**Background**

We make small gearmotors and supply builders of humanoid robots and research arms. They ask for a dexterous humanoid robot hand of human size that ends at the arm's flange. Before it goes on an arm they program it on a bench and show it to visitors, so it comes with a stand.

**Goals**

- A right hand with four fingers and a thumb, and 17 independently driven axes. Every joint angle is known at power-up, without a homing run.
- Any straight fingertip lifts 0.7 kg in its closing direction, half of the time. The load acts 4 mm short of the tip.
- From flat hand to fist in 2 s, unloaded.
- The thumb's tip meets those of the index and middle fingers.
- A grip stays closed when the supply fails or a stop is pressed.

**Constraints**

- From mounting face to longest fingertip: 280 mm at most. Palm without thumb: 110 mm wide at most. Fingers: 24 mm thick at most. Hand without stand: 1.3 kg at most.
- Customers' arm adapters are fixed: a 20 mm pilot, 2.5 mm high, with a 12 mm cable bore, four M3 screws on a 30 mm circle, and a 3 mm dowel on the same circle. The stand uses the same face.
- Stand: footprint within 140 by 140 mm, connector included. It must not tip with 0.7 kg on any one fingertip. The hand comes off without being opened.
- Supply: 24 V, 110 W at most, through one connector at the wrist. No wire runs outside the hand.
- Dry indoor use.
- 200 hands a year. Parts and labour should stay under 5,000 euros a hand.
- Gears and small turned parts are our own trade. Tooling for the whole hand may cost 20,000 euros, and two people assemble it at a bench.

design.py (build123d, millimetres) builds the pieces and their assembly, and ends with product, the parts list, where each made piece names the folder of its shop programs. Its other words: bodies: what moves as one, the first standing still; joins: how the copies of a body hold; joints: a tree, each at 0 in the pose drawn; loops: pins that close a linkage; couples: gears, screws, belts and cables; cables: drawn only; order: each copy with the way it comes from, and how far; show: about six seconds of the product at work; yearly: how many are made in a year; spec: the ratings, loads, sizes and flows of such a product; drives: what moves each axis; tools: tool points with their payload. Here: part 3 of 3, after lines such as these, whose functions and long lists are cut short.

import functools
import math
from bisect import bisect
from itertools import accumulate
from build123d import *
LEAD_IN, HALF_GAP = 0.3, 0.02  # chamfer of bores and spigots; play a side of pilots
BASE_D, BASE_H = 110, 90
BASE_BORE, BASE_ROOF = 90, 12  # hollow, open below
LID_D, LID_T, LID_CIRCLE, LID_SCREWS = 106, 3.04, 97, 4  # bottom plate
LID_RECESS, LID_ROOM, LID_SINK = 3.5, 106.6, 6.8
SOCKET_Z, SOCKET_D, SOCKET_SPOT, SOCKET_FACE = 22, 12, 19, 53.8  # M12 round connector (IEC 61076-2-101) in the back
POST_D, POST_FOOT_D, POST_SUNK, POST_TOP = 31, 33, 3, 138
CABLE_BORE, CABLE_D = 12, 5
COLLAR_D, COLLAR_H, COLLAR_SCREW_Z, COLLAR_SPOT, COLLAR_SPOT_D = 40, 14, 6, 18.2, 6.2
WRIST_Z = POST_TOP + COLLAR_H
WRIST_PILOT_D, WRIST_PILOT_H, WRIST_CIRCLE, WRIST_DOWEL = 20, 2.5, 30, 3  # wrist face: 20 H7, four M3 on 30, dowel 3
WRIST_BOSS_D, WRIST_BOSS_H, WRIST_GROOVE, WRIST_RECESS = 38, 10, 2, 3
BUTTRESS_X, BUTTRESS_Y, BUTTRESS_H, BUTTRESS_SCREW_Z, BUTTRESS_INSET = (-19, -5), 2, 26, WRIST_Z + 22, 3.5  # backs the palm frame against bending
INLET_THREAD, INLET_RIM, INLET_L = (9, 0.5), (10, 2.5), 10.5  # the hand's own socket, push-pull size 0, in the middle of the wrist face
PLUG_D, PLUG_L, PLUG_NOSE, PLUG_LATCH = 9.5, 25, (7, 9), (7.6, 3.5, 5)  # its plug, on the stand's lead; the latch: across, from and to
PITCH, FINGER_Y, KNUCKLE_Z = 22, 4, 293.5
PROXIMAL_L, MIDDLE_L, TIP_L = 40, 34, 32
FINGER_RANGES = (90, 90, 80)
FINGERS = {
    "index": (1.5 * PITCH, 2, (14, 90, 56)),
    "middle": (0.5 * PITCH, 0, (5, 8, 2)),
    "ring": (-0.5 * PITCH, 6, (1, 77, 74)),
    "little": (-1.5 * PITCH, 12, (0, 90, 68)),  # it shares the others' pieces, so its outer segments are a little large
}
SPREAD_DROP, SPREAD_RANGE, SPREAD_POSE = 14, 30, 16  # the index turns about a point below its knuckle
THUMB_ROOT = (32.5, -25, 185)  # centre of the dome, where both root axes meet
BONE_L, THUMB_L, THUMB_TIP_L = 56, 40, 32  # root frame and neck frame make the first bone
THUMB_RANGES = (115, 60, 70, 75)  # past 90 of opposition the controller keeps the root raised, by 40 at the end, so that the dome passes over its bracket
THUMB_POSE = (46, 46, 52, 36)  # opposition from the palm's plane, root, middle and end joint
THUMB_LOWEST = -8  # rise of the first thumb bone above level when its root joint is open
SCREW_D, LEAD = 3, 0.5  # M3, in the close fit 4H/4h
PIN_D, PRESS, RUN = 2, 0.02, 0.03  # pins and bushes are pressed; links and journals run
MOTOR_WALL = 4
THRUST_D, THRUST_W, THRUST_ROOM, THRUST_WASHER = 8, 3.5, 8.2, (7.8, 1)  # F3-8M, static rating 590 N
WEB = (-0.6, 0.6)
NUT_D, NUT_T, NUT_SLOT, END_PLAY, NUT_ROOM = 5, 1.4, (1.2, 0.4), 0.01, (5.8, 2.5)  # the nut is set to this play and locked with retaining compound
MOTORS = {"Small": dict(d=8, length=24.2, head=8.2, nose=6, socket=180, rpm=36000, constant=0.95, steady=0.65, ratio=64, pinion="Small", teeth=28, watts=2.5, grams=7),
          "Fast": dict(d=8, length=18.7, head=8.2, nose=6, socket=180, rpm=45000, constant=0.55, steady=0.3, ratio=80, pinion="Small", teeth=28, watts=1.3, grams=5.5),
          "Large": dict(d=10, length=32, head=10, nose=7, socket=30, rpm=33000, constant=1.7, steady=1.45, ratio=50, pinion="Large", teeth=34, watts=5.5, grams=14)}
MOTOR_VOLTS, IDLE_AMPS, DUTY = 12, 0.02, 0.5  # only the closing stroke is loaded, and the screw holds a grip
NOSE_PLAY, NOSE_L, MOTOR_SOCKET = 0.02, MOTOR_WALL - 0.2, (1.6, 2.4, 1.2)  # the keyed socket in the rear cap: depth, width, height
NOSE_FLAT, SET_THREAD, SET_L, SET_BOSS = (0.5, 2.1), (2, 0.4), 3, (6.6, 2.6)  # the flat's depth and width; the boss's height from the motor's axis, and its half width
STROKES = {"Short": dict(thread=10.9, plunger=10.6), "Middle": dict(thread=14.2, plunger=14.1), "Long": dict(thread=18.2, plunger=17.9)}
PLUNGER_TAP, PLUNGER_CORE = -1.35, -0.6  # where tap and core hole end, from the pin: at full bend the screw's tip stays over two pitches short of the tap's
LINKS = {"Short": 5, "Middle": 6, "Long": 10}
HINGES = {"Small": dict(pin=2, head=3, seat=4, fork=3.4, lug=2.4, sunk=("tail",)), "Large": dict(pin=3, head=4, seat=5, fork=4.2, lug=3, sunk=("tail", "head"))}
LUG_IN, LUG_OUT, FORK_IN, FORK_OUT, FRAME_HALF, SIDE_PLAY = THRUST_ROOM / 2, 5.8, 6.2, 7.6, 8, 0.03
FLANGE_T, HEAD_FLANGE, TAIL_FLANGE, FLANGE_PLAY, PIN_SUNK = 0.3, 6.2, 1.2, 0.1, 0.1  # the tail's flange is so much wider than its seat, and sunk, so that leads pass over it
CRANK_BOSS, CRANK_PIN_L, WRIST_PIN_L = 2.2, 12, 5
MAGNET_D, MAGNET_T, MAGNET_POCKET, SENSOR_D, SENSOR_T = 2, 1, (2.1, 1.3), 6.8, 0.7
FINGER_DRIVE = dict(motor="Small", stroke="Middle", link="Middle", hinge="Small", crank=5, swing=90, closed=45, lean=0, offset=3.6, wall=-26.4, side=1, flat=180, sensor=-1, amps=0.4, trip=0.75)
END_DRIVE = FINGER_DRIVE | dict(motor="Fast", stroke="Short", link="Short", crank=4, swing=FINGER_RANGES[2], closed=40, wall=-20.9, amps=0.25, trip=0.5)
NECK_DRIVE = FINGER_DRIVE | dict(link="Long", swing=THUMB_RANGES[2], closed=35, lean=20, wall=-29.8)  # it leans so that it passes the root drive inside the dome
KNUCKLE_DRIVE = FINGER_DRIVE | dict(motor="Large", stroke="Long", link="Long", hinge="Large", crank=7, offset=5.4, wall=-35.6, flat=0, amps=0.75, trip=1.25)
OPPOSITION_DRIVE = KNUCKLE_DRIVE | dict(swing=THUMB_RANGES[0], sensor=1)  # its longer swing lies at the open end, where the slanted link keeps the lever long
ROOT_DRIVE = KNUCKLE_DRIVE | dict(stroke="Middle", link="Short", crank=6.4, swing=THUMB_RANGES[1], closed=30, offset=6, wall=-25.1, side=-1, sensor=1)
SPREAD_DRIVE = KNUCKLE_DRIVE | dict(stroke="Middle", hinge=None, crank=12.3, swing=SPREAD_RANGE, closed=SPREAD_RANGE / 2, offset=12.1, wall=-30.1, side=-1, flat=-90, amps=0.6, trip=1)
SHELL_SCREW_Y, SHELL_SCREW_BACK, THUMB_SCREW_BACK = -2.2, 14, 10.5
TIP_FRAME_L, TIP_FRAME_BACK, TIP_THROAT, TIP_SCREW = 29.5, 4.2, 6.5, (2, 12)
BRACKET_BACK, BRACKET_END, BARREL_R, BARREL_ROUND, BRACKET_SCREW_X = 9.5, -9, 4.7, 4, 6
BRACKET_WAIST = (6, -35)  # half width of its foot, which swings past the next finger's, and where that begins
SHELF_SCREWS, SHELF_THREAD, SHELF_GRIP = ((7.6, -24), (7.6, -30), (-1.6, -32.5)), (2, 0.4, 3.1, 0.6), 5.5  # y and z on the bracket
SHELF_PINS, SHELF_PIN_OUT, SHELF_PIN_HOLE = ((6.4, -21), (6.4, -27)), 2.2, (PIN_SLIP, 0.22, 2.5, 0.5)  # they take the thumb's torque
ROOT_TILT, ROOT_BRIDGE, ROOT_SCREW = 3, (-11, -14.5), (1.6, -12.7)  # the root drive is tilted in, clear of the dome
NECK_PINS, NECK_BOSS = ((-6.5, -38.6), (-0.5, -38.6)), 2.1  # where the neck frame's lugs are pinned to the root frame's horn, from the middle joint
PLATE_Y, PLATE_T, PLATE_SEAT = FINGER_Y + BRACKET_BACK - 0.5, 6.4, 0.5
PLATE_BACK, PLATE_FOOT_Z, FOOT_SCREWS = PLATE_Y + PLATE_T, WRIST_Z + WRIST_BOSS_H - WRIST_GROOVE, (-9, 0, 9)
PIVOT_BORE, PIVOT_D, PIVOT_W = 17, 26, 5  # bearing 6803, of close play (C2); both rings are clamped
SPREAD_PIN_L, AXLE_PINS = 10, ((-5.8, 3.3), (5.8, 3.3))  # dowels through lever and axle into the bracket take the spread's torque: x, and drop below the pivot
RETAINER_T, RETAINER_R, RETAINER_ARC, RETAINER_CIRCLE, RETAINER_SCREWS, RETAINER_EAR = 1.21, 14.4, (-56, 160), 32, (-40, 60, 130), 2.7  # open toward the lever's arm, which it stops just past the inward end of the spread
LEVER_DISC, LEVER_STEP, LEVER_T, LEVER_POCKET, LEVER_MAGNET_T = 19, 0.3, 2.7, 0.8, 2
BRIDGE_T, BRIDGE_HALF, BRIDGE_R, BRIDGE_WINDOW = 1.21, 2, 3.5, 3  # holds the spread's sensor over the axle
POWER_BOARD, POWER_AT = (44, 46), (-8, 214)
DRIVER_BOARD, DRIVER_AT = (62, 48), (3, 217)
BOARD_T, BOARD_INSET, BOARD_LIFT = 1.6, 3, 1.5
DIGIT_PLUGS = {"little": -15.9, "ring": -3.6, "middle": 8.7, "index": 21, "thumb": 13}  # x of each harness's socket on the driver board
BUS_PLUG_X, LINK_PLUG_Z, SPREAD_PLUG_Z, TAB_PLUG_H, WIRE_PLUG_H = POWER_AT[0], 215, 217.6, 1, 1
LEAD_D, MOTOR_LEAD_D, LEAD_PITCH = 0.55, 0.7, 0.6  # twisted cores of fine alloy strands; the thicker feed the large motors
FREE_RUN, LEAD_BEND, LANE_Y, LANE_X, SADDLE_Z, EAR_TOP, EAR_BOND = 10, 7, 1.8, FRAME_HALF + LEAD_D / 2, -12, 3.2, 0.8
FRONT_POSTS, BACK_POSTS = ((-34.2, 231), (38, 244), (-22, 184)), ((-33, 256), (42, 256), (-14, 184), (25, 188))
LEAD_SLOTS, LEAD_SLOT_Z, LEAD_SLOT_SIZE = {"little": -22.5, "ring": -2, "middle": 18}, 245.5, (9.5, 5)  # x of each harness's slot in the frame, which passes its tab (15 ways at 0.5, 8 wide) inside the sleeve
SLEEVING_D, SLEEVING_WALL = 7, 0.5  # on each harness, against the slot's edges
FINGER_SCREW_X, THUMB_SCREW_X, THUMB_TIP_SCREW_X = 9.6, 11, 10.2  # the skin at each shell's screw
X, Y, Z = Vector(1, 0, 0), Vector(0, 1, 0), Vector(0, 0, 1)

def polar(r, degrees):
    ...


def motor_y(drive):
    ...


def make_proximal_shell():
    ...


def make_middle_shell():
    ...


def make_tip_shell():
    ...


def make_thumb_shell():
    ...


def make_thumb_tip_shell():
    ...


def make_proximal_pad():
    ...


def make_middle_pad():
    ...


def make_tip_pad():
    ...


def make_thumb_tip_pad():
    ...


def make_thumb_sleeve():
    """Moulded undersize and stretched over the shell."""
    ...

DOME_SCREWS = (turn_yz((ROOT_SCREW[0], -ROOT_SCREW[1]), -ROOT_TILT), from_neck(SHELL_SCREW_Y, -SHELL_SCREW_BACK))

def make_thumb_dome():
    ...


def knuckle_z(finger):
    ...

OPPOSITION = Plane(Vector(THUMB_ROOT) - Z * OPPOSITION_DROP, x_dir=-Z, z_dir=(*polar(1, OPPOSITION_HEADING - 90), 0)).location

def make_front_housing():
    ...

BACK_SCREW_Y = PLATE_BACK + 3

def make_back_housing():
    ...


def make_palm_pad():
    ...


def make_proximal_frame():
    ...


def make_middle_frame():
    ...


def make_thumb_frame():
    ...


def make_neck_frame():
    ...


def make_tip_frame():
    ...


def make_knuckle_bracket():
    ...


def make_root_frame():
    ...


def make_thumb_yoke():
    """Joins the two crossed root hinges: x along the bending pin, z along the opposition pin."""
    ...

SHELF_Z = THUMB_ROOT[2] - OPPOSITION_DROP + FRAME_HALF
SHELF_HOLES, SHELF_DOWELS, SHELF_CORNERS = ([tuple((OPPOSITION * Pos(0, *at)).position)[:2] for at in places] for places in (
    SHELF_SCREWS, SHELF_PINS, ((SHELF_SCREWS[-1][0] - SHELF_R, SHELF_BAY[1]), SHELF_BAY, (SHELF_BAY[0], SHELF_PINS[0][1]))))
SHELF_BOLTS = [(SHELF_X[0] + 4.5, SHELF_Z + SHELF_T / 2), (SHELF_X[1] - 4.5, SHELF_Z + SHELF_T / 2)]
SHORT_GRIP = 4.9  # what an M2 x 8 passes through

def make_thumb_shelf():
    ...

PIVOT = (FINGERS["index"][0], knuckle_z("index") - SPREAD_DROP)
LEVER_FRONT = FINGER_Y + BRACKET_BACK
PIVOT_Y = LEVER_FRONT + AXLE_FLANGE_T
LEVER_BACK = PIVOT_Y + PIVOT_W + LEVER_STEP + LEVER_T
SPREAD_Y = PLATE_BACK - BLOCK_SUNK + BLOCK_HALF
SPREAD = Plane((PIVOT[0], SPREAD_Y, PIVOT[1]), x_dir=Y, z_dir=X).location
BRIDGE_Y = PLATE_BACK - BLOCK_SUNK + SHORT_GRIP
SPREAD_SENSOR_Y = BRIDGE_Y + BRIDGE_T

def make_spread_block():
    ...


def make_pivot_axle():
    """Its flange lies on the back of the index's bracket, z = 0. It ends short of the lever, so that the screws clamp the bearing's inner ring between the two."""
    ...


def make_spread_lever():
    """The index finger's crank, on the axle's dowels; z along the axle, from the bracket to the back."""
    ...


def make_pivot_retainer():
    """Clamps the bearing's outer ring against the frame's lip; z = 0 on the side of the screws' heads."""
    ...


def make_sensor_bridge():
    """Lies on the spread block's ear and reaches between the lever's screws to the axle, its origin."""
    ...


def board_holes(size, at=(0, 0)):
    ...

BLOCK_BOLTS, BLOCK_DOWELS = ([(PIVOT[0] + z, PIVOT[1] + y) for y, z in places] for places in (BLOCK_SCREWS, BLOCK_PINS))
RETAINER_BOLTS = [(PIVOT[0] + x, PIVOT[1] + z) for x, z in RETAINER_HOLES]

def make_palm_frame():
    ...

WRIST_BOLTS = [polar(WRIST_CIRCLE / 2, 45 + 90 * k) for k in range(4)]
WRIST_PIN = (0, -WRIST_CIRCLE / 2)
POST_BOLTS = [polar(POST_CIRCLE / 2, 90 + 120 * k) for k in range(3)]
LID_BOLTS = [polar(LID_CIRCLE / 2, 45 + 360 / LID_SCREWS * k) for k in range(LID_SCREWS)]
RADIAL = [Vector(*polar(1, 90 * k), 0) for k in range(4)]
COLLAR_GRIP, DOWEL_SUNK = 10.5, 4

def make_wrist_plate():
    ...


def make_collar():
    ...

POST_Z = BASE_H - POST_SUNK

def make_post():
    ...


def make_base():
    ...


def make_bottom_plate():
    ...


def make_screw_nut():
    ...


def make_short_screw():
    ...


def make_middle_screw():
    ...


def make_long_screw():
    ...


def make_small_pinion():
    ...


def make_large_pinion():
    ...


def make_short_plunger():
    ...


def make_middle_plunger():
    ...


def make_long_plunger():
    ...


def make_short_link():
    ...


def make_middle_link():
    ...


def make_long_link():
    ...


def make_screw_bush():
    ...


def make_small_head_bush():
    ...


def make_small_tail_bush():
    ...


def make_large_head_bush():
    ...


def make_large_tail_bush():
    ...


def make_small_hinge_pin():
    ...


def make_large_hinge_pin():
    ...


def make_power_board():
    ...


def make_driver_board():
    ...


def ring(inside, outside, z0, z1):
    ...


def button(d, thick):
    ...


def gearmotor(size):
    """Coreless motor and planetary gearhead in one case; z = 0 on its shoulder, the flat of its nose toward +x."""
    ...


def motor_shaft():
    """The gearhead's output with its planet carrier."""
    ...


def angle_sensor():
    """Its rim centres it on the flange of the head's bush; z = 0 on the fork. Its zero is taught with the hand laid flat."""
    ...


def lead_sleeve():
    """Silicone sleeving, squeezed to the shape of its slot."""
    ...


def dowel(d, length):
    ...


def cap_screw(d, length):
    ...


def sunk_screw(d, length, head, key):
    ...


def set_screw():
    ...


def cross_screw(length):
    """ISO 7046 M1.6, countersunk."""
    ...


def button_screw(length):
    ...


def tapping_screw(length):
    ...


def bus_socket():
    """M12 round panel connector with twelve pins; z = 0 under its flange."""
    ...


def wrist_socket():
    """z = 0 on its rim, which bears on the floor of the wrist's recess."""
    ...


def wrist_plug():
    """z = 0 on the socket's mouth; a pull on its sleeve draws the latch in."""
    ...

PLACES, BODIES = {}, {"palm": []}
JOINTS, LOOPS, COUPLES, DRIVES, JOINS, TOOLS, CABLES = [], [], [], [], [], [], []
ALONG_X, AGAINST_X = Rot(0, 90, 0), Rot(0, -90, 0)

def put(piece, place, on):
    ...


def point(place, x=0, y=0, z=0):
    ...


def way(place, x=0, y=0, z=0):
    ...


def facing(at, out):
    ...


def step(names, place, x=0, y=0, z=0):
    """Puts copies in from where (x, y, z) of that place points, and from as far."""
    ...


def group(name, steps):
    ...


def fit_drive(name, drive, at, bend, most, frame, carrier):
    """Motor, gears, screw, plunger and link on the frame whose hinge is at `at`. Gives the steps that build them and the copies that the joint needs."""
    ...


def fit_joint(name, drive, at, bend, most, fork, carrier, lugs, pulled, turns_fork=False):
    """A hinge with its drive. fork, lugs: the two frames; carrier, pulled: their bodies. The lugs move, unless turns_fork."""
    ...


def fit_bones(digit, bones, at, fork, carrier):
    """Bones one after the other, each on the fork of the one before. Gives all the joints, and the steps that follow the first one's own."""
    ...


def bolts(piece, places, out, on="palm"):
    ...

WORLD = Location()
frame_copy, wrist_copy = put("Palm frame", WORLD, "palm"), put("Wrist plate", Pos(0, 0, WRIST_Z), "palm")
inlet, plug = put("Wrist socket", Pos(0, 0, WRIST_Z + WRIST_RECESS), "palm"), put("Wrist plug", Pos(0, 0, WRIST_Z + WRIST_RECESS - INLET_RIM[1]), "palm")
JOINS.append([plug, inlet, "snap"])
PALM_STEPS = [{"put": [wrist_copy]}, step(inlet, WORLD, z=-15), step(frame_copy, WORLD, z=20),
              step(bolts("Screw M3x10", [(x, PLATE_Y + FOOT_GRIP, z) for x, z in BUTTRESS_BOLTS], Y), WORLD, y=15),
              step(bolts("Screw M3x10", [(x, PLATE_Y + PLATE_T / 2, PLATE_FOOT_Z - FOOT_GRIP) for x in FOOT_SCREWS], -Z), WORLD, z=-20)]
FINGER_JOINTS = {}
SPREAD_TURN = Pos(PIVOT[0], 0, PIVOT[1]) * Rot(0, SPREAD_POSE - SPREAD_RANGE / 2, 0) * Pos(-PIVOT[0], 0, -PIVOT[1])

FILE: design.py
for finger, (x, drop, pose) in FINGERS.items():
    spreads = finger == "index"
    knuckle, carrier = (SPREAD_TURN if spreads else WORLD) * Pos(x, FINGER_Y, KNUCKLE_Z - drop), "index bracket" if spreads else "palm"
    bracket = put("Knuckle bracket", knuckle, carrier)
    FINGER_JOINTS[finger], steps = fit_bones(finger, [
        ("knuckle", "proximal", KNUCKLE_DRIVE, pose[0], FINGER_RANGES[0], "Proximal frame", PROXIMAL_L, "Proximal shell", "Proximal pad", ("Shell screw", -1, SHELL_SCREW_Y, PROXIMAL_L - SHELL_SCREW_BACK, FINGER_SCREW_X)),
        ("middle joint", "middle", FINGER_DRIVE, pose[1], FINGER_RANGES[1], "Middle frame", MIDDLE_L, "Middle shell", "Middle pad", ("Shell screw", -1, SHELL_SCREW_Y, MIDDLE_L - SHELL_SCREW_BACK, FINGER_SCREW_X)),
        ("end joint", "tip", END_DRIVE, pose[2], FINGER_RANGES[2], "Tip frame", TIP_L, "Tip shell", "Tip pad", ("Long shell screw", -1, *TIP_SCREW, FINGER_SCREW_X)),
    ], knuckle, bracket, carrier)
    PALM_STEPS += [group(finger + " finger", [{"put": [bracket]}, *FINGER_JOINTS[finger][0]["steps"], *steps]), step(f"@{finger} finger", WORLD, y=-70)]
    if not spreads:
        PALM_STEPS.append(step(bolts("Screw M2x8", [point(knuckle, side * BRACKET_SCREW_X, BRACKET_BACK + SHORT_GRIP, -SPREAD_DROP) for side in (-1, 1)], Y), WORLD, y=15))
        continue
    # the index hangs on a lever that its own drive turns
    on_lever = SPREAD_TURN * Plane((PIVOT[0], LEVER_FRONT, PIVOT[1]), x_dir=X, z_dir=Y).location
    lever, block = put("Spread lever", on_lever, carrier), put("Spread block", SPREAD, "palm")
    seat = facing((PIVOT[0], PIVOT_Y, PIVOT[1]), Y)
    inner, outer = put("Pivot bearing inner", seat, carrier), put("Pivot bearing outer", seat, "palm")
    crank = put("Lever pin", on_lever * Pos(0, SPREAD_DRIVE["crank"], LEVER_BACK - LEVER_T - LEVER_FRONT), carrier)
    magnet, axle = put("Spread magnet", on_lever * Pos(0, 0, LEVER_BACK - LEVER_FRONT - LEVER_POCKET), carrier), put("Pivot axle", on_lever, carrier)
    axle_pins = [put("Spread pin", on_lever * Pos(*at, -SHELF_PIN_OUT + LEAD_IN), carrier) for at in AXLE_PINS]
    block_pins = [put("Spread pin", facing((x, SPREAD_SENSOR_Y + LEAD_IN, z), -Y), "palm") for x, z in BLOCK_DOWELS]
    retainer = put("Pivot retainer", Plane((PIVOT[0], PIVOT_Y + PIVOT_W + RETAINER_T, PIVOT[1]), x_dir=X, z_dir=-Y).location, "palm")
    SPREAD_JOINT = fit_drive("index spread", SPREAD_DRIVE, SPREAD, SPREAD_POSE, SPREAD_RANGE, block, "palm")
    on_bridge = Plane((PIVOT[0], BRIDGE_Y, PIVOT[1]), x_dir=X, z_dir=Y).location
    bridge, sensor = put("Sensor bridge", on_bridge, "palm"), put("Angle sensor", on_bridge * Pos(0, 0, BRIDGE_T), "palm")
    JOINS.extend([[outer, frame_copy, "press"], [inner, axle, "press"], [crank, lever, "press"], [magnet, lever, "glue"], [sensor, bridge, "glue"]])
    JOINS.extend([pin, holder, "press"] for pins, holder in ((axle_pins, axle), (block_pins, block)) for pin in pins)
    # upright, it soon meets the middle finger; its whole inward swing is free once it points forward
    JOINTS.append({"name": "index spread", "type": "hinge", "on": "palm", "moves": carrier, "at": point(SPREAD), "axis": [0, 1, 0], "range": [-SPREAD_POSE, SPREAD_RANGE - SPREAD_POSE],
                   "after": {"index knuckle": FINGER_RANGES[0] - pose[0], "index middle joint": -pose[1], "index end joint": -pose[2]}})
    LOOPS.append({"between": [SPREAD_JOINT["link"], carrier], "at": point(SPREAD_JOINT["crank"]), "axis": [0, 1, 0]})
    PALM_STEPS[-2:-2] = [step([inner, outer], WORLD, y=10), step(retainer, WORLD, y=6), step(bolts("Long shell screw", [(x, PIVOT_Y + PIVOT_W + RETAINER_T - 0.1, z) for x, z in RETAINER_BOLTS], Y), WORLD, y=10),
                         group("axle", [{"put": [axle]}, step(axle_pins, WORLD, y=-12)]), step("@axle", WORLD, y=-12),
                         group("lever", [{"put": [lever]}, step(crank, WORLD, y=8), step(magnet, WORLD, y=5)]), step("@lever", WORLD, y=12)]
    PALM_STEPS += [step(bolts("Screw M2x12", [point(on_lever, side * BRACKET_SCREW_X, 0, LEVER_BACK - LEVER_FRONT) for side in (-1, 1)], Y, carrier), WORLD, y=16),
                   group("spread drive", [{"put": [block]}, step(block_pins, WORLD, y=-12), *SPREAD_JOINT["steps"], SPREAD_JOINT["linked"], step("@index spread plunger", SPREAD, z=20)]), step("@spread drive", WORLD, y=12),
                   group("bridge", [{"put": [bridge]}, step(sensor, WORLD, y=5)]), step("@bridge", WORLD, y=12),
                   step(bolts("Screw M2x10", [(x, SPREAD_SENSOR_Y, z) for x, z in BLOCK_BOLTS], Y), WORLD, y=18)]

# ---- boards and front
ON_POWER = Plane((POWER_AT[0], PLATE_Y, POWER_AT[1]), x_dir=X, z_dir=-Y).location
ON_DRIVER = Plane((DRIVER_AT[0], PLATE_BACK, DRIVER_AT[1]), x_dir=-X, z_dir=Y).location
for piece, place, size in (("Power board", ON_POWER, POWER_BOARD), ("Driver board", ON_DRIVER, DRIVER_BOARD)):
    PALM_STEPS += [step(put(piece, place, "palm"), place, z=40), step(bolts("Screw M2x5", [point(place, x, y, BOARD_T) for x, y in board_holes(size)], way(place, z=1)), place, z=12)]
sleeves = [put("Lead sleeve", Plane((x, PLATE_Y + PLATE_SEAT, LEAD_SLOT_Z), x_dir=X, z_dir=Y).location, "palm") for x in LEAD_SLOTS.values()]
JOINS.extend([sleeve, frame_copy, "press"] for sleeve in sleeves)
PALM_STEPS.append(step(sleeves, WORLD, y=10))
front, cushion = put("Front housing", WORLD, "palm"), put("Palm pad", WORLD, "palm")
JOINS.append([cushion, front, "snap"])
PALM_STEPS += [group("front", [{"put": [front]}, step(cushion, WORLD, y=-20)]), {"put": ["@front"], "path": [[0, -45, 0], [0, 0, -12], [0, -60, 0]]},
               step(bolts("Housing screw", [(x, PLATE_BACK, z) for x, z in FRONT_POSTS], Y), WORLD, y=18)]

# ---- thumb
ON_YOKE = Pos(THUMB_ROOT) * Rot(0, 0, 270 - THUMB_POSE[0])
ON_BONE = ON_YOKE * Rot(THUMB_LOWEST + THUMB_POSE[1] - 90, 0, 0)
ON_ROOT = ON_BONE * Rot(-ROOT_TILT, 0, 0) * Rot(0, 180, 0)
ON_NECK = ON_BONE * Pos(0, 0, BONE_L) * Rot(NECK_DRIVE["lean"], 0, 0)
bracket, shelf, yoke = put("Knuckle bracket", OPPOSITION, "palm"), put("Thumb shelf", WORLD, "palm"), put("Thumb yoke", ON_YOKE, "thumb yoke")
root, neck, dome = put("Root frame", ON_ROOT, "thumb bone"), put("Neck frame", ON_NECK * Pos(0, 0, -BONE_L), "thumb bone"), put("Thumb dome", ON_BONE, "thumb bone")
neck_pins = [put("Cross pin", ON_NECK * Pos(-CRANK_PIN_L / 2, *at) * ALONG_X, "thumb bone") for at in NECK_PINS]
shelf_pins = [put("Shelf pin", Pos(*at, SHELF_Z - SHELF_PIN_OUT), "palm") for at in SHELF_DOWELS]
JOINS.extend([pin, frame, "press"] for pin in neck_pins for frame in (neck, root))
JOINS.extend([pin, shelf, "press"] for pin in shelf_pins)
SWING_JOINT = fit_joint("thumb opposition", OPPOSITION_DRIVE, OPPOSITION, THUMB_POSE[0], THUMB_RANGES[0], bracket, "palm", yoke, "thumb yoke")
ROOT_JOINT = fit_joint("thumb root", ROOT_DRIVE, ON_ROOT, THUMB_POSE[1], THUMB_RANGES[1], root, "thumb bone", yoke, "thumb yoke", turns_fork=True)

THUMB_JOINTS, steps = fit_bones("thumb", [
    ("middle joint", "proximal", NECK_DRIVE, THUMB_POSE[2], THUMB_RANGES[2], "Thumb frame", THUMB_L, "Thumb shell", "Thumb sleeve", ("Long shell screw", 1, SHELL_SCREW_Y, THUMB_L - THUMB_SCREW_BACK, THUMB_SCREW_X)),
    ("end joint", "tip", END_DRIVE, THUMB_POSE[3], THUMB_RANGES[3], "Tip frame", THUMB_TIP_L, "Thumb tip shell", "Thumb tip pad", ("Long shell screw", -1, *TIP_SCREW, THUMB_TIP_SCREW_X)),
], ON_BONE * Pos(0, 0, BONE_L), neck, "thumb bone")
PALM_STEPS += [group("thumb", [
    {"put": [root]}, *ROOT_JOINT["steps"],
    group("neck", [{"put": [neck]}, *THUMB_JOINTS[0]["steps"]]), step("@neck", ON_NECK, z=25), step(neck_pins, ON_BONE, x=18),
    group("yoke", [{"put": [yoke]}, *ROOT_JOINT["hang"], *SWING_JOINT["hang"]]), step("@yoke", ON_ROOT, z=35), *ROOT_JOINT["pin"],
    group("opposition", [{"put": [bracket]}, *SWING_JOINT["steps"]]), step("@opposition", OPPOSITION, z=-35), *SWING_JOINT["pin"],
    group("shelf", [{"put": [shelf]}, step(shelf_pins, WORLD, z=-6)]), {"put": ["@shelf"], "path": [[0, 0, SHELF_PIN_OUT + 0.5], [0, 30, 0]]},
    step(bolts("Screw M2x8", [(*at, SHELF_Z + SHELF_GRIP) for at in SHELF_HOLES], Z), WORLD, z=12),
    step(dome, ON_BONE, z=80), step(bolts("Shell screw", [point(ON_BONE, 0.2 - FINGER_SCREW_X, y, z) for y, z in DOME_SCREWS], way(ON_BONE, x=-1), "thumb bone"), ON_BONE, x=-25),
    *steps]), step("@thumb", OPPOSITION, z=60),
    step(bolts("Screw M3x12", [(x, PLATE_BACK, z) for x, z in SHELF_BOLTS], Y), WORLD, y=18)]

# ---- back, collar and stand
collar, pin = put("Collar", Pos(0, 0, POST_TOP), "palm"), put("Wrist dowel", Pos(*WRIST_PIN, WRIST_Z - DOWEL_SUNK), "palm")
JOINS.append([pin, collar, "press"])
PALM_STEPS += [step(put("Back housing", WORLD, "palm"), WORLD, y=30),
               step(bolts("Screw M2x6", [(x, BACK_SCREW_Y, z) for x, z in BACK_POSTS], Y), WORLD, y=18),
               group("collar", [{"put": [collar]}, step(pin, WORLD, z=8)]), step("@collar", WORLD, z=-10),
               step(bolts("Screw M3x16", [(*at, WRIST_Z - COLLAR_GRIP) for at in WRIST_BOLTS], -Z), WORLD, z=-25), step(plug, WORLD, z=-40)]
ORDER = [
    group("hand", PALM_STEPS),
    group("stand", [{"put": [put("Base", WORLD, "palm")]}, step(put("Post", Pos(0, 0, POST_Z), "palm"), WORLD, z=10),
                    step(bolts("Screw M4x16", [(*at, BASE_H - BASE_ROOF) for at in POST_BOLTS], -Z), WORLD, z=-100),
                    step(put("Bus socket", facing((0, SOCKET_FACE, SOCKET_Z), Y), "palm"), WORLD, y=15),
                    step(put("Bottom plate", Pos(0, 0, LID_RECESS - LID_T), "palm"), WORLD, z=-10),
                    step(bolts("Plate screw", [(*at, LID_RECESS - LID_T + 0.05) for at in LID_BOLTS], -Z), WORLD, z=-12)]),
    {"put": ["@stand"]}, step("@hand", WORLD, z=30),
    *(step(bolts("Collar screw", [out * COLLAR_SPOT + Z * (POST_TOP + COLLAR_SCREW_Z)], out), WORLD, *(out * 20)) for out in RADIAL),
]

# ---- cables
# 24 V, 5 A: from the arm, or from a bench supply by the bus socket and the stand's lead, into the wrist socket and by its flat lead to the power board (6.3 A fuse, reverse protection).
# 12 V, 10 A: step-down converter on the power board. The link cable takes it on four contacts of 2.5 A, with CAN and the stop loop, to the driver board.
# Motor rail, 12 V: through a switch that only the outside stop button's closed loop holds on, so a stop cuts every drive. A grip stays until the loop is closed again.
# 3.3 V, 0.3 A: converter on the driver board, ahead of that switch, for the controller and the CAN transceiver.
# Sensor supplies, 3.3 V, 50 mA each: from that rail through a current-limiting switch for each harness, so a shorted lead costs only its own digit's sensors.
# Driver board: nine dual bridges of 1 A, one bridge for each motor, and an analogue input for each sensor and each shunt.
# The controller pulses the bridges at 200 kHz, which the coreless windings smooth, reads each shunt in the middle of a pulse, and limits the mean current:
# knuckles and both thumb root joints 0.75 A, spread 0.6 A, middle joints 0.4 A, end joints 0.25 A; 8.35 A if all stand at their limits at once.
# The bridges' own slow choppers only guard against a fault: the shunts trip them at 1.25, 1, 0.75 and 0.5 A.
# From each shunt the controller has the joint's force and the winding's heat, and from a thermistor the frame's. The pads are plain: tactile skin is an option.
# One harness a digit, and a short one for the spread: a flat tab for the board's socket (above 0.5 A a core has two of its contacts),
# and on it a twisted pair with a keyed plug for each motor and three twisted cores for each sensor.
# The screws lock themselves, so a grip takes no current, and there are no brakes and no fan; heat leaves by the frames and the open top.
def via(on, place, at, heading=(0, 0, 1)):
    return [on, point(place, *at), way(place, *Vector(heading).normalized())]


def lead(d, *through):
    CABLES.append({"d": d, "finish": "black plastic", "through": list(through)})


def motor_lead(joint, *through):
    """It ends in the socket of the motor's rear cap."""
    size, (deep, _, high) = joint["drive"]["motor"], MOTOR_SOCKET
    lead(MOTOR_LEAD_D if size == "Large" else LEAD_D, *through, via(joint["carrier"], joint["motor"], (MOTORS[size]["d"] / 2 - deep, 0, MOTORS[size]["length"] - 0.6 - high / 2), -X))


def sensor_lead(joint, *through):
    """It ends on the sensor's rim, which it meets from the back and from the drive's side."""
    y, z = polar(SENSOR_D / 2, -40)
    lead(LEAD_D, *through, via(joint["carrier"], joint["at"], (joint["drive"]["sensor"] * (FORK_OUT + SENSOR_T / 2), y, z), (0, -y, -z)))


LANES = [LANE_Y + LEAD_PITCH * (1.5 - k) for k in range(4)]


def across(joint, after, k):
    """The free run of a lead in the k-th lane over a hinge, to the ear of the bone that carries `after`."""
    half, wall = (joint["bend"] - joint["drive"]["lean"]) / 2, after["drive"]["wall"]
    crown = LANES[k] - (LEAD_BEND - LANE_Y) * (1 / math.cos(math.radians(half)) - 1)
    return [via(joint["carrier"], joint["at"], (LANE_X, LANES[k], -FREE_RUN)), via(joint["carrier"], joint["at"] * Rot(half, 0, 0), (LANE_X, crown, 0)),
            *(via(after["carrier"], after["at"], (LANE_X, LANES[k], z)) for z in (wall - MOTOR_WALL + EAR_BOND, wall - EAR_BOND))]


def bone_leads(joints, feeds):
    """Leads to the motor and the sensor of each outer joint; feeds: how each comes into the first of these bones."""
    for k, feed in enumerate(feeds):
        joint = joints[k // 2]
        on, at, over = joint["carrier"], joint["at"], motor_y(joint["drive"]) + MOTORS[joint["drive"]["motor"]]["d"] / 2 + LEAD_PITCH
        feed, end = [*feed, *across(*joints, k - 1)] if k >= 2 else feed, joint["drive"]["wall"] + MOTORS[joint["drive"]["motor"]]["length"]
        if k % 2:  # over the motor's back to the other side
            sensor_lead(joint, *feed, via(on, at, (3.4, over - 1, -15.5), (-1, 0.7, 0.5)), via(on, at, (-3.4, over - 1, -12.5), (-1, -0.7, 0.5)), via(on, at, (-7.6, 4.4, -6), (-0.2, -0.3, 1)))
        else:
            motor_lead(joint, *feed, via(on, at, (6.5, motor_y(joint["drive"]), end - 5)))


TAB_Y, DRIVER_TOP, DRIVER_BOTTOM = PLATE_BACK + BOARD_T + TAB_PLUG_H, DRIVER_AT[1] + DRIVER_BOARD[1] / 2 - 1, DRIVER_AT[1] - DRIVER_BOARD[1] / 2 + 1
BESIDE = FRAME_HALF + MOTOR_LEAD_D / 2
for finger, (knuckle, *outer) in FINGER_JOINTS.items():
    on, at, feeds = knuckle["carrier"], knuckle["at"], []
    for k, y in enumerate((7.2, 8.2, *LANES)):  # out of the socket and up the side of the bracket
        aside = LEAD_PITCH * (k - 2.5)
        feeds.append([via("palm", WORLD, (DIGIT_PLUGS[finger] + aside, TAB_Y, DRIVER_TOP))])
        if finger in LEAD_SLOTS:  # through the frame
            feeds[-1] += [via("palm", WORLD, (LEAD_SLOTS[finger] + aside, PLATE_BACK - 1, LEAD_SLOT_Z), -Y), via("palm", WORLD, (LEAD_SLOTS[finger] + aside, PLATE_Y + 2, LEAD_SLOT_Z), -Y),
                          via(on, at, (BESIDE, y, max(BRACKET_WAIST[1], LEAD_SLOT_Z + 7 - knuckle_z(finger))))]
        else:  # round its edge, and free as far as the spread's axis
            feeds[-1] += [via("palm", WORLD, (PIVOT[0] - 3, TAB_Y, LEAD_SLOT_Z + 3 - aside), X), via("palm", WORLD, (PIVOT[0] + 8, TAB_Y, LEAD_SLOT_Z + 3 - aside), X),
                          via("palm", WORLD, (PIVOT[0] + 13.5, PLATE_Y + 3.5, LEAD_SLOT_Z + 3 - aside), -Y), via("palm", WORLD, (PIVOT[0] + 15, FINGER_Y + y, 259)), via(on, at, (BESIDE + LEAD_D, y, -SPREAD_DROP - 2))]
    motor_lead(knuckle, *feeds[0], via(on, at, (BESIDE, 7.2, BRACKET_END - 1)))
    sensor_lead(knuckle, *feeds[1], via(on, at, (BESIDE, 8.2, BRACKET_END - 1)), via(on, at, (0, 8.9, BRACKET_END + 3), -X), via(on, at, (-6.4, 6.6, BRACKET_END + 4), (-1, -1, 0.3)))
    bone_leads(outer, [[*feed, *across(knuckle, outer[0], k)] for k, feed in enumerate(feeds[2:])])
DRIVER_EDGE = DRIVER_AT[0] + DRIVER_BOARD[0] / 2
feeds = [[via("palm", WORLD, (DRIVER_EDGE - 1, TAB_Y, SPREAD_PLUG_Z - aside), X), via("palm", WORLD, (DRIVER_EDGE + 3 + aside, TAB_Y + 1, SPREAD_PLUG_Z + 8))] for aside in (0, MOTOR_LEAD_D)]
motor_lead(SPREAD_JOINT, *feeds[0])
lead(LEAD_D, *feeds[1], via("palm", WORLD, (PIVOT[0] + 3.6, SPREAD_Y, 255)), via("palm", WORLD, (PIVOT[0] + 2, SPREAD_Y + 3, PIVOT[1] - SPREAD_DRIVE["crank"])),
     via("palm", WORLD, (PIVOT[0], SPREAD_SENSOR_Y + FLANGE_T + SENSOR_T / 2, PIVOT[1] - SENSOR_D / 2), (0, -0.2, 1)))

feeds = []
for k in range(8):  # down between the shelf's screws, round the frame's edge and along the bracket's back
    aside = LEAD_PITCH * (k - 3.5)
    low = 2.5 - aside  # under the dome's rim
    z = OPPOSITION.position.Z - low
    feeds.append([via("palm", WORLD, (DIGIT_PLUGS["thumb"] + aside, TAB_Y, DRIVER_BOTTOM), -Z), via("palm", WORLD, (DIGIT_PLUGS["thumb"] + aside, TAB_Y - 1.2, 180), -Z),
                  via("palm", WORLD, (21.5, TAB_Y - 1.6, z), X), via("palm", WORLD, (25.5, PLATE_Y + 2, z), -Y), via("palm", OPPOSITION, (low, BRACKET_BACK + 0.6, -22))])
    if k < 2:
        feeds[-1].append(via("palm", OPPOSITION, (low, BRACKET_BACK + 0.6 + k, -10)))
    elif k < 4:  # from here the leads hang free in the dome, in a bow that is longer than their way at either end of the opposition
        feeds[-1].append(via("thumb yoke", ON_YOKE, (-20 - aside, 3, -5), (0, 0.3, 1)))
    else:  # and pass behind the horn to the neck's other side
        feeds[-1] += [via("thumb yoke", ON_YOKE, (-19 - aside, 9, -6.5), (0.3, 1, -0.2)), via("thumb bone", ON_BONE, (0, 15 + aside, 15), X),
                      *(via("thumb bone", ON_NECK, (LANE_X, LANES[k - 4], NECK_DRIVE["wall"] - EAR_BOND - back)) for back in (MOTOR_WALL, 0))]
sensor_lead(SWING_JOINT, *feeds[0], via("palm", OPPOSITION, (6.5, 7.5, -5.5), (0.8, -1, 0.2)))
motor_lead(SWING_JOINT, *feeds[1])
motor_lead(ROOT_JOINT, *feeds[2], via("thumb bone", ON_ROOT, (14, -7, 3), (-0.3, -1, 0.3)))
lead(LEAD_D, *feeds[3], via("thumb bone", ON_ROOT, (FORK_OUT + FLANGE_T + SENSOR_T, 0, 0), -X))
bone_leads(THUMB_JOINTS, feeds[4:])

WIRE_Y, INLET_Z, SPARE_LOOP = PLATE_Y - BOARD_T - WIRE_PLUG_H, WRIST_Z + WRIST_RECESS, 24
CABLES.append({"d": CABLE_D, "finish": "black rubber", "through": [  # the stand's lead; its spare loop lets the plug come out of the post
    via("palm", WORLD, (0, SOCKET_FACE - 10, SOCKET_Z), -Y), via("palm", WORLD, (-12, 20, SOCKET_Z), (-1, -1, 0)),
    *(via("palm", WORLD, (*polar(SPARE_LOOP, turn), SOCKET_Z + (turn - 180) / 15), (*polar(1, turn + 90), 0.15)) for turn in (190, 270, 350)),
    via("palm", WORLD, (6, 10, 58), (-1.2, -1.2, 1)), via("palm", WORLD, (0, 0, BASE_H - BASE_ROOF)), via("palm", WORLD, (0, 0, INLET_Z - INLET_RIM[1] - PLUG_L))]})
CABLES.append({"d": 1, "finish": "grey plastic", "through": [  # the wrist socket's flat lead of 9 cores
    via("palm", WORLD, (0.5 - INLET_THREAD[0] / 2, 0, INLET_Z + INLET_L - 1.5), -X), via("palm", WORLD, (BUS_PLUG_X - 1, -0.5, INLET_Z + INLET_L + 4)), via("palm", WORLD, (BUS_PLUG_X, 0.5, WRIST_Z + BUTTRESS_H - 2)),
    via("palm", WORLD, (BUS_PLUG_X, WIRE_Y, POWER_AT[1] - POWER_BOARD[1] / 2)), via("palm", WORLD, (BUS_PLUG_X, WIRE_Y, POWER_AT[1] - POWER_BOARD[1] / 2 + 1))]})
CABLES.append({"d": 1, "finish": "grey plastic", "through": [  # the link: a flat cable of 12 cores, each of which keeps its height, so pin 1 meets pin 12
    via("palm", WORLD, (POWER_AT[0] - POWER_BOARD[0] / 2 + 1, WIRE_Y, LINK_PLUG_Z), -X), via("palm", WORLD, (-38.8, PLATE_Y + 4, LINK_PLUG_Z), Y),
    via("palm", WORLD, (DRIVER_AT[0] - DRIVER_BOARD[0] / 2 + 1, PLATE_BACK + BOARD_T + WIRE_PLUG_H, LINK_PLUG_Z), X)]})

if __name__ == "__main__":

    def copies(piece, shape):
        return [place * shape for place in PLACES[piece]]

    assembly = Compound(children=[
        *copies("Base", make_base()),  # Base
        *copies("Bottom plate", make_bottom_plate()),  # Bottom plate
        *copies("Post", make_post()),  # Post
        *copies("Collar", make_collar()),  # Collar
        *copies("Wrist plate", make_wrist_plate()),  # Wrist plate
        *copies("Palm frame", make_palm_frame()),  # Palm frame
        *copies("Front housing", make_front_housing()),  # Front housing
        *copies("Back housing", make_back_housing()),  # Back housing
        *copies("Palm pad", make_palm_pad()),  # Palm pad
        *copies("Power board", make_power_board()),  # Power board
        *copies("Driver board", make_driver_board()),  # Driver board
        *copies("Knuckle bracket", make_knuckle_bracket()),  # Knuckle bracket
        *copies("Spread block", make_spread_block()),  # Spread block
        *copies("Spread lever", make_spread_lever()),  # Spread lever
        *copies("Pivot axle", make_pivot_axle()),  # Pivot axle
        *copies("Pivot retainer", make_pivot_retainer()),  # Pivot retainer
        *copies("Sensor bridge", make_sensor_bridge()),  # Sensor bridge
        *copies("Proximal frame", make_proximal_frame()),  # Proximal frame
        *copies("Middle frame", make_middle_frame()),  # Middle frame
        *copies("Tip frame", make_tip_frame()),  # Tip frame
        *copies("Proximal shell", make_proximal_shell()),  # Proximal shell
        *copies("Middle shell", make_middle_shell()),  # Middle shell
        *copies("Tip shell", make_tip_shell()),  # Tip shell
        *copies("Proximal pad", make_proximal_pad()),  # Proximal pad
        *copies("Middle pad", make_middle_pad()),  # Middle pad
        *copies("Tip pad", make_tip_pad()),  # Tip pad
        *copies("Thumb shelf", make_thumb_shelf()),  # Thumb shelf
        *copies("Thumb yoke", make_thumb_yoke()),  # Thumb yoke
        *copies("Root frame", make_root_frame()),  # Root frame
        *copies("Neck frame", make_neck_frame()),  # Neck frame
        *copies("Thumb frame", make_thumb_frame()),  # Thumb frame
        *copies("Thumb dome", make_thumb_dome()),  # Thumb dome
        *copies("Thumb shell", make_thumb_shell()),  # Thumb shell
        *copies("Thumb sleeve", make_thumb_sleeve()),  # Thumb sleeve
        *copies("Thumb tip shell", make_thumb_tip_shell()),  # Thumb tip shell
        *copies("Thumb tip pad", make_thumb_tip_pad()),  # Thumb tip pad
        *copies("Short screw", make_short_screw()),  # Short screw
        *copies("Middle screw", make_middle_screw()),  # Middle screw
        *copies("Long screw", make_long_screw()),  # Long screw
        *copies("Screw bush", make_screw_bush()),  # Screw bush
        *copies("Screw nut", make_screw_nut()),  # Screw nut
        *copies("Small pinion", make_small_pinion()),  # Small pinion
        *copies("Large pinion", make_large_pinion()),  # Large pinion
        *copies("Short plunger", make_short_plunger()),  # Short plunger
        *copies("Middle plunger", make_middle_plunger()),  # Middle plunger
        *copies("Long plunger", make_long_plunger()),  # Long plunger
        *copies("Short link", make_short_link()),  # Short link
        *copies("Middle link", make_middle_link()),  # Middle link
        *copies("Long link", make_long_link()),  # Long link
        *copies("Small head bush", make_small_head_bush()),  # Small head bush
        *copies("Small tail bush", make_small_tail_bush()),  # Small tail bush
        *copies("Small hinge pin", make_small_hinge_pin()),  # Small hinge pin
        *copies("Large head bush", make_large_head_bush()),  # Large head bush
        *copies("Large tail bush", make_large_tail_bush()),  # Large tail bush
        *copies("Large hinge pin", make_large_hinge_pin()),  # Large hinge pin
        *copies("Small gearmotor", gearmotor("Small")),  # Small gearmotor
        *copies("Small gearmotor shaft", motor_shaft()),  # Small gearmotor shaft
        *copies("Fast gearmotor", gearmotor("Fast")),  # Fast gearmotor
        *copies("Fast gearmotor shaft", motor_shaft()),  # Fast gearmotor shaft
        *copies("Large gearmotor", gearmotor("Large")),  # Large gearmotor
        *copies("Large gearmotor shaft", motor_shaft()),  # Large gearmotor shaft
        *copies("Screw bearing inner", ring(SCREW_D, THRUST_WASHER[0], 0, THRUST_WASHER[1])),  # Screw bearing inner
        *copies("Screw bearing outer", ring(SCREW_D + 0.2, THRUST_D, THRUST_WASHER[1], THRUST_W)),  # Screw bearing outer
        *copies("Pivot bearing inner", ring(PIVOT_BORE, 20, 0, PIVOT_W)),  # Pivot bearing inner
        *copies("Pivot bearing outer", ring(20.06, PIVOT_D, 0, PIVOT_W)),  # Pivot bearing outer
        *copies("Cross pin", dowel(PIN_D, CRANK_PIN_L)),  # Cross pin
        *copies("Plunger pin", dowel(PIN_D, WRIST_PIN_L)),  # Plunger pin
        *copies("Lever pin", dowel(PIN_D, WRIST_PIN_L)),  # Lever pin
        *copies("Shelf pin", dowel(PIN_D, WRIST_PIN_L)),  # Shelf pin
        *copies("Spread pin", dowel(PIN_D, SPREAD_PIN_L)),  # Spread pin
        *copies("Wrist dowel", dowel(WRIST_DOWEL, 8)),  # Wrist dowel
        *copies("Magnet", button(MAGNET_D, MAGNET_T)),  # Magnet
        *copies("Spread magnet", button(MAGNET_D, LEVER_MAGNET_T)),  # Spread magnet
        *copies("Angle sensor", angle_sensor()),  # Angle sensor
        *copies("Lead sleeve", lead_sleeve()),  # Lead sleeve
        *copies("Bus socket", bus_socket()),  # Bus socket
        *copies("Wrist socket", wrist_socket()),  # Wrist socket
        *copies("Wrist plug", wrist_plug()),  # Wrist plug
        *copies("Set screw", set_screw()),  # Set screw
        *copies("Shell screw", cross_screw(4)),  # Shell screw
        *copies("Long shell screw", cross_screw(6)),  # Long shell screw
        *copies("Housing screw", tapping_screw(13)),  # Housing screw
        *copies("Collar screw", button_screw(12)),  # Collar screw
        *copies("Plate screw", sunk_screw(3, 8, 6.7, 2)),  # Plate screw
        *copies("Screw M2x5", cap_screw(2, 5)),  # Screw M2x5
        *copies("Screw M2x6", cap_screw(2, 6)),  # Screw M2x6
        *copies("Screw M2x8", cap_screw(2, 8)),  # Screw M2x8
        *copies("Screw M2x10", cap_screw(2, 10)),  # Screw M2x10
        *copies("Screw M2x12", cap_screw(2, 12)),  # Screw M2x12
        *copies("Screw M3x10", cap_screw(3, 10)),  # Screw M3x10
        *copies("Screw M3x12", cap_screw(3, 12)),  # Screw M3x12
        *copies("Screw M3x16", cap_screw(3, 16)),  # Screw M3x16
        *copies("Screw M4x16", cap_screw(4, 16)),  # Screw M4x16
    ])

BLACK, BRIGHT, SILVER, WHITE, SOFT = "#2b2b2d paint", "aluminium", "#b4b4af paint", "#f1f0ea paint", "#e9e8e2 plastic"
ALLOY, ALUMINIUM, STAINLESS = "aluminium 7075-T6", "aluminium 6061-T6", "stainless steel 303"


def made(names, material, finish, **more):
    return {name: {"folder": name.lower().replace(" ", "_"), "material": material, "finish": finish, **more} for name in names}


def thread(male, d, pitch, z0, z1):
    return {"threads": [{"male": male, "d": d, "pitch": pitch, "from": [0, 0, z0], "to": [0, 0, z1]}]}


def motor_pieces(size):
    m = MOTORS[size]
    name = f"coreless DC gear motor {m['d']} mm, planetary {m['ratio']}:1, {MOTOR_VOLTS} V {m['watts']} W out"
    return {f"{size} gearmotor": {"bought": name, "finish": "blackened steel", "material": "steel", "grams": m["grams"] - 0.3},
            f"{size} gearmotor shaft": {"bought": name, "finish": "steel", "material": "steel", "grams": 0.3}}


def bearing_pieces(piece, name, **more):
    return {f"{piece} {ring_name}": {"bought": name, **more} for ring_name in ("inner", "outer")}


def hard_pin(d, length):
    return {"bought": f"hardened and ground dowel pin ISO 8734 {d}x{length}", **STEEL}


def bend_to(fingers=None, thumb=None, spread=None):
    move = {f"{finger} {joint}": to - now for finger, angles in (fingers or {}).items() for joint, to, now in zip(("knuckle", "middle joint", "end joint"), angles, FINGERS[finger][2])}
    move |= {f"thumb {joint}": to - now for joint, to, now in zip(("opposition", "root", "middle joint", "end joint"), thumb or (), THUMB_POSE)}
    return move if spread is None else move | {"index spread": spread - SPREAD_POSE}


STEEL = dict(finish="steel", material="steel")
product = {
    "name": "Dexterous five-finger robot hand on a stand",
    "yearly": 200,
    "pieces": {
        **made(["Base", "Post", "Collar", "Wrist plate"], ALUMINIUM, BRIGHT),
        **made(["Bottom plate", "Sensor bridge", "Pivot retainer"], "stainless steel 304", "stainless steel"),
        **made(["Palm frame", "Thumb shelf"], ALUMINIUM, "black anodised aluminium"),
        **made(["Spread block", "Spread lever", "Pivot axle"], ALLOY, "black anodised aluminium"),
        **made(["Knuckle bracket"], STAINLESS, "blackened steel"),
        **made(["Proximal frame", "Middle frame", "Thumb frame", "Neck frame", "Root frame", "Thumb yoke"], STAINLESS, "stainless steel"),
        **made(["Tip frame"], ALLOY, BRIGHT),
        **made(["Back housing"], "PA12", SILVER, inside=BLACK),
        **made(["Front housing", "Thumb shell"], "PA12", SILVER),
        **made(["Proximal shell", "Middle shell", "Tip shell", "Thumb tip shell", "Thumb dome"], "PA12", WHITE),
        **made(["Proximal pad", "Middle pad", "Tip pad", "Thumb tip pad", "Thumb sleeve", "Palm pad"], "silicone", SOFT),
        **{name: piece for size, s in STROKES.items() for name, piece in (
            made([f"{size} screw"], "stainless steel 420", "stainless steel", **thread(True, SCREW_D, LEAD, WEB[1], s["thread"]))
            | made([f"{size} plunger"], "phosphor bronze", "nickel", **thread(False, SCREW_D, LEAD, -s["plunger"], PLUNGER_TAP))).items()},
        # the bar for lead screws and pinions is bought quenched and tempered; only its grade is named
        **made(["Small pinion", "Large pinion"], "alloy steel 42CrMo4", "blackened steel"),
        **made([f"{size} link" for size in LINKS], "stainless spring steel 301", "stainless steel"),
        **made(["Screw bush", *(f"{size} {end} bush" for size in HINGES for end in ("head", "tail"))], "phosphor bronze", "bronze"),
        **made(["Screw nut"], "stainless steel 420", "stainless steel", **thread(False, SCREW_D, LEAD, 0, NUT_T)),
        **made([f"{size} hinge pin" for size in HINGES], "stainless steel 316", "stainless steel"),
        **made(["Power board", "Driver board"], "FR4", "green"),
        **motor_pieces("Small"), **motor_pieces("Fast"), **motor_pieces("Large"),
        **bearing_pieces("Screw bearing", "thrust ball bearing F3-8M 3x8x3.5", **STEEL),
        **bearing_pieces("Pivot bearing", "BEARING 6803"),
        "Cross pin": hard_pin(PIN_D, CRANK_PIN_L),
        **{name: hard_pin(PIN_D, WRIST_PIN_L) for name in ("Plunger pin", "Lever pin", "Shelf pin")},
        "Spread pin": hard_pin(PIN_D, SPREAD_PIN_L),
        "Wrist dowel": {"bought": "ISO2338 3x8"},
        **{name: {"bought": f"neodymium magnet {MAGNET_D} x {thick}, diametrically magnetised", "finish": "nickel", "material": "steel"} for name, thick in (("Magnet", MAGNET_T), ("Spread magnet", LEVER_MAGNET_T))},
        "Angle sensor": {"bought": "absolute magnetic angle sensor, analogue output, 3.3 V 0.02 W", "finish": "black plastic", "material": "plastic", "grams": 0.1},
        "Lead sleeve": {"bought": f"silicone cable sleeve {SLEEVING_D} x {SLEEVING_WALL}", "finish": "black rubber", "material": "silicone"},
        "Bus socket": {"bought": "M12 panel socket, DC inlet 24 V 6 A with CAN and stop loop, 12 pins", "finish": "nickel", "material": "brass", "grams": 14, **thread(True, SOCKET_D, 1, 0, -10)},
        "Wrist socket": {"bought": "push-pull panel socket size 0 with flat lead, 24 V 6 A with CAN and stop loop, 9 pins", "finish": "nickel", "material": "brass", "grams": 5,
                         **thread(True, *INLET_THREAD, 0, WRIST_BOSS_H - WRIST_RECESS)},
        "Wrist plug": {"bought": "push-pull cable plug size 0, keyed, 9 pins", "finish": "nickel", "material": "brass", "grams": 9},
        "Shell screw": {"bought": "countersunk screw ISO 7046 M1.6x4", **STEEL, **thread(True, 1.6, 0.35, -0.7, -4)},
        "Long shell screw": {"bought": "countersunk screw ISO 7046 M1.6x6", **STEEL, **thread(True, 1.6, 0.35, -0.7, -6)},
        **{f"Screw {size}": {"bought": f"ISO4762 {size}"} for size in ("M2x5", "M2x6", "M2x8", "M2x10", "M2x12", "M3x10", "M3x12", "M3x16", "M4x16")},
        "Set screw": {"bought": f"ISO4026 M{SET_THREAD[0]}x{SET_L}"},
        "Housing screw": {"bought": "TAPPING 2.2x13"},
        "Collar screw": {"bought": "ISO7380 M3x12", "finish": "stainless steel"},
        "Plate screw": {"bought": "ISO10642 M3x8"},
    },
    "bodies": BODIES,
    "joins": JOINS,
    "joints": JOINTS,
    "loops": LOOPS,
    "couples": COUPLES,
    "drives": DRIVES,
    "tools": TOOLS,
    "cables": CABLES,
    "order": ORDER,
    "show": [
        {"move": bend_to({f: (0, 0, 0) for f in FINGERS}, (0, 25, 0, 0), 30), "seconds": 1.5},
        {"move": bend_to({f: (5, 5, 5) for f in FINGERS}, (80, 8, 5, 5), 15), "seconds": 1.3},
        {"move": bend_to({f: (62, 70, 50) for f in FINGERS}, (80, 28, 40, 40), 15), "seconds": 1.1},
        {"move": bend_to({f: (10, 10, 5) for f in FINGERS} | {"index": (25, 25, 15)}, (89, 25, 15, 10), 15), "seconds": 1},
        {"move": bend_to({f: (15, 15, 10) for f in FINGERS} | {"index": (59.5, 43, 18)}, (89, 45, 27, 13), 15), "seconds": 0.7},
        {"move": bend_to({f: (15, 15, 10) for f in FINGERS}, (115, 40, 20, 10), 15), "seconds": 0.8},
        {"move": bend_to({f: (15, 15, 10) for f in FINGERS} | {"middle": (60, 43, 18)}, (108, 45, 27, 13), 15), "seconds": 0.8},
        {"move": bend_to({f: pose for f, (_, _, pose) in FINGERS.items()}, THUMB_POSE, SPREAD_POSE), "seconds": 1.3},
    ],
    "spec": {"grams": 2250, "volts": 24, "watts": 110},
}
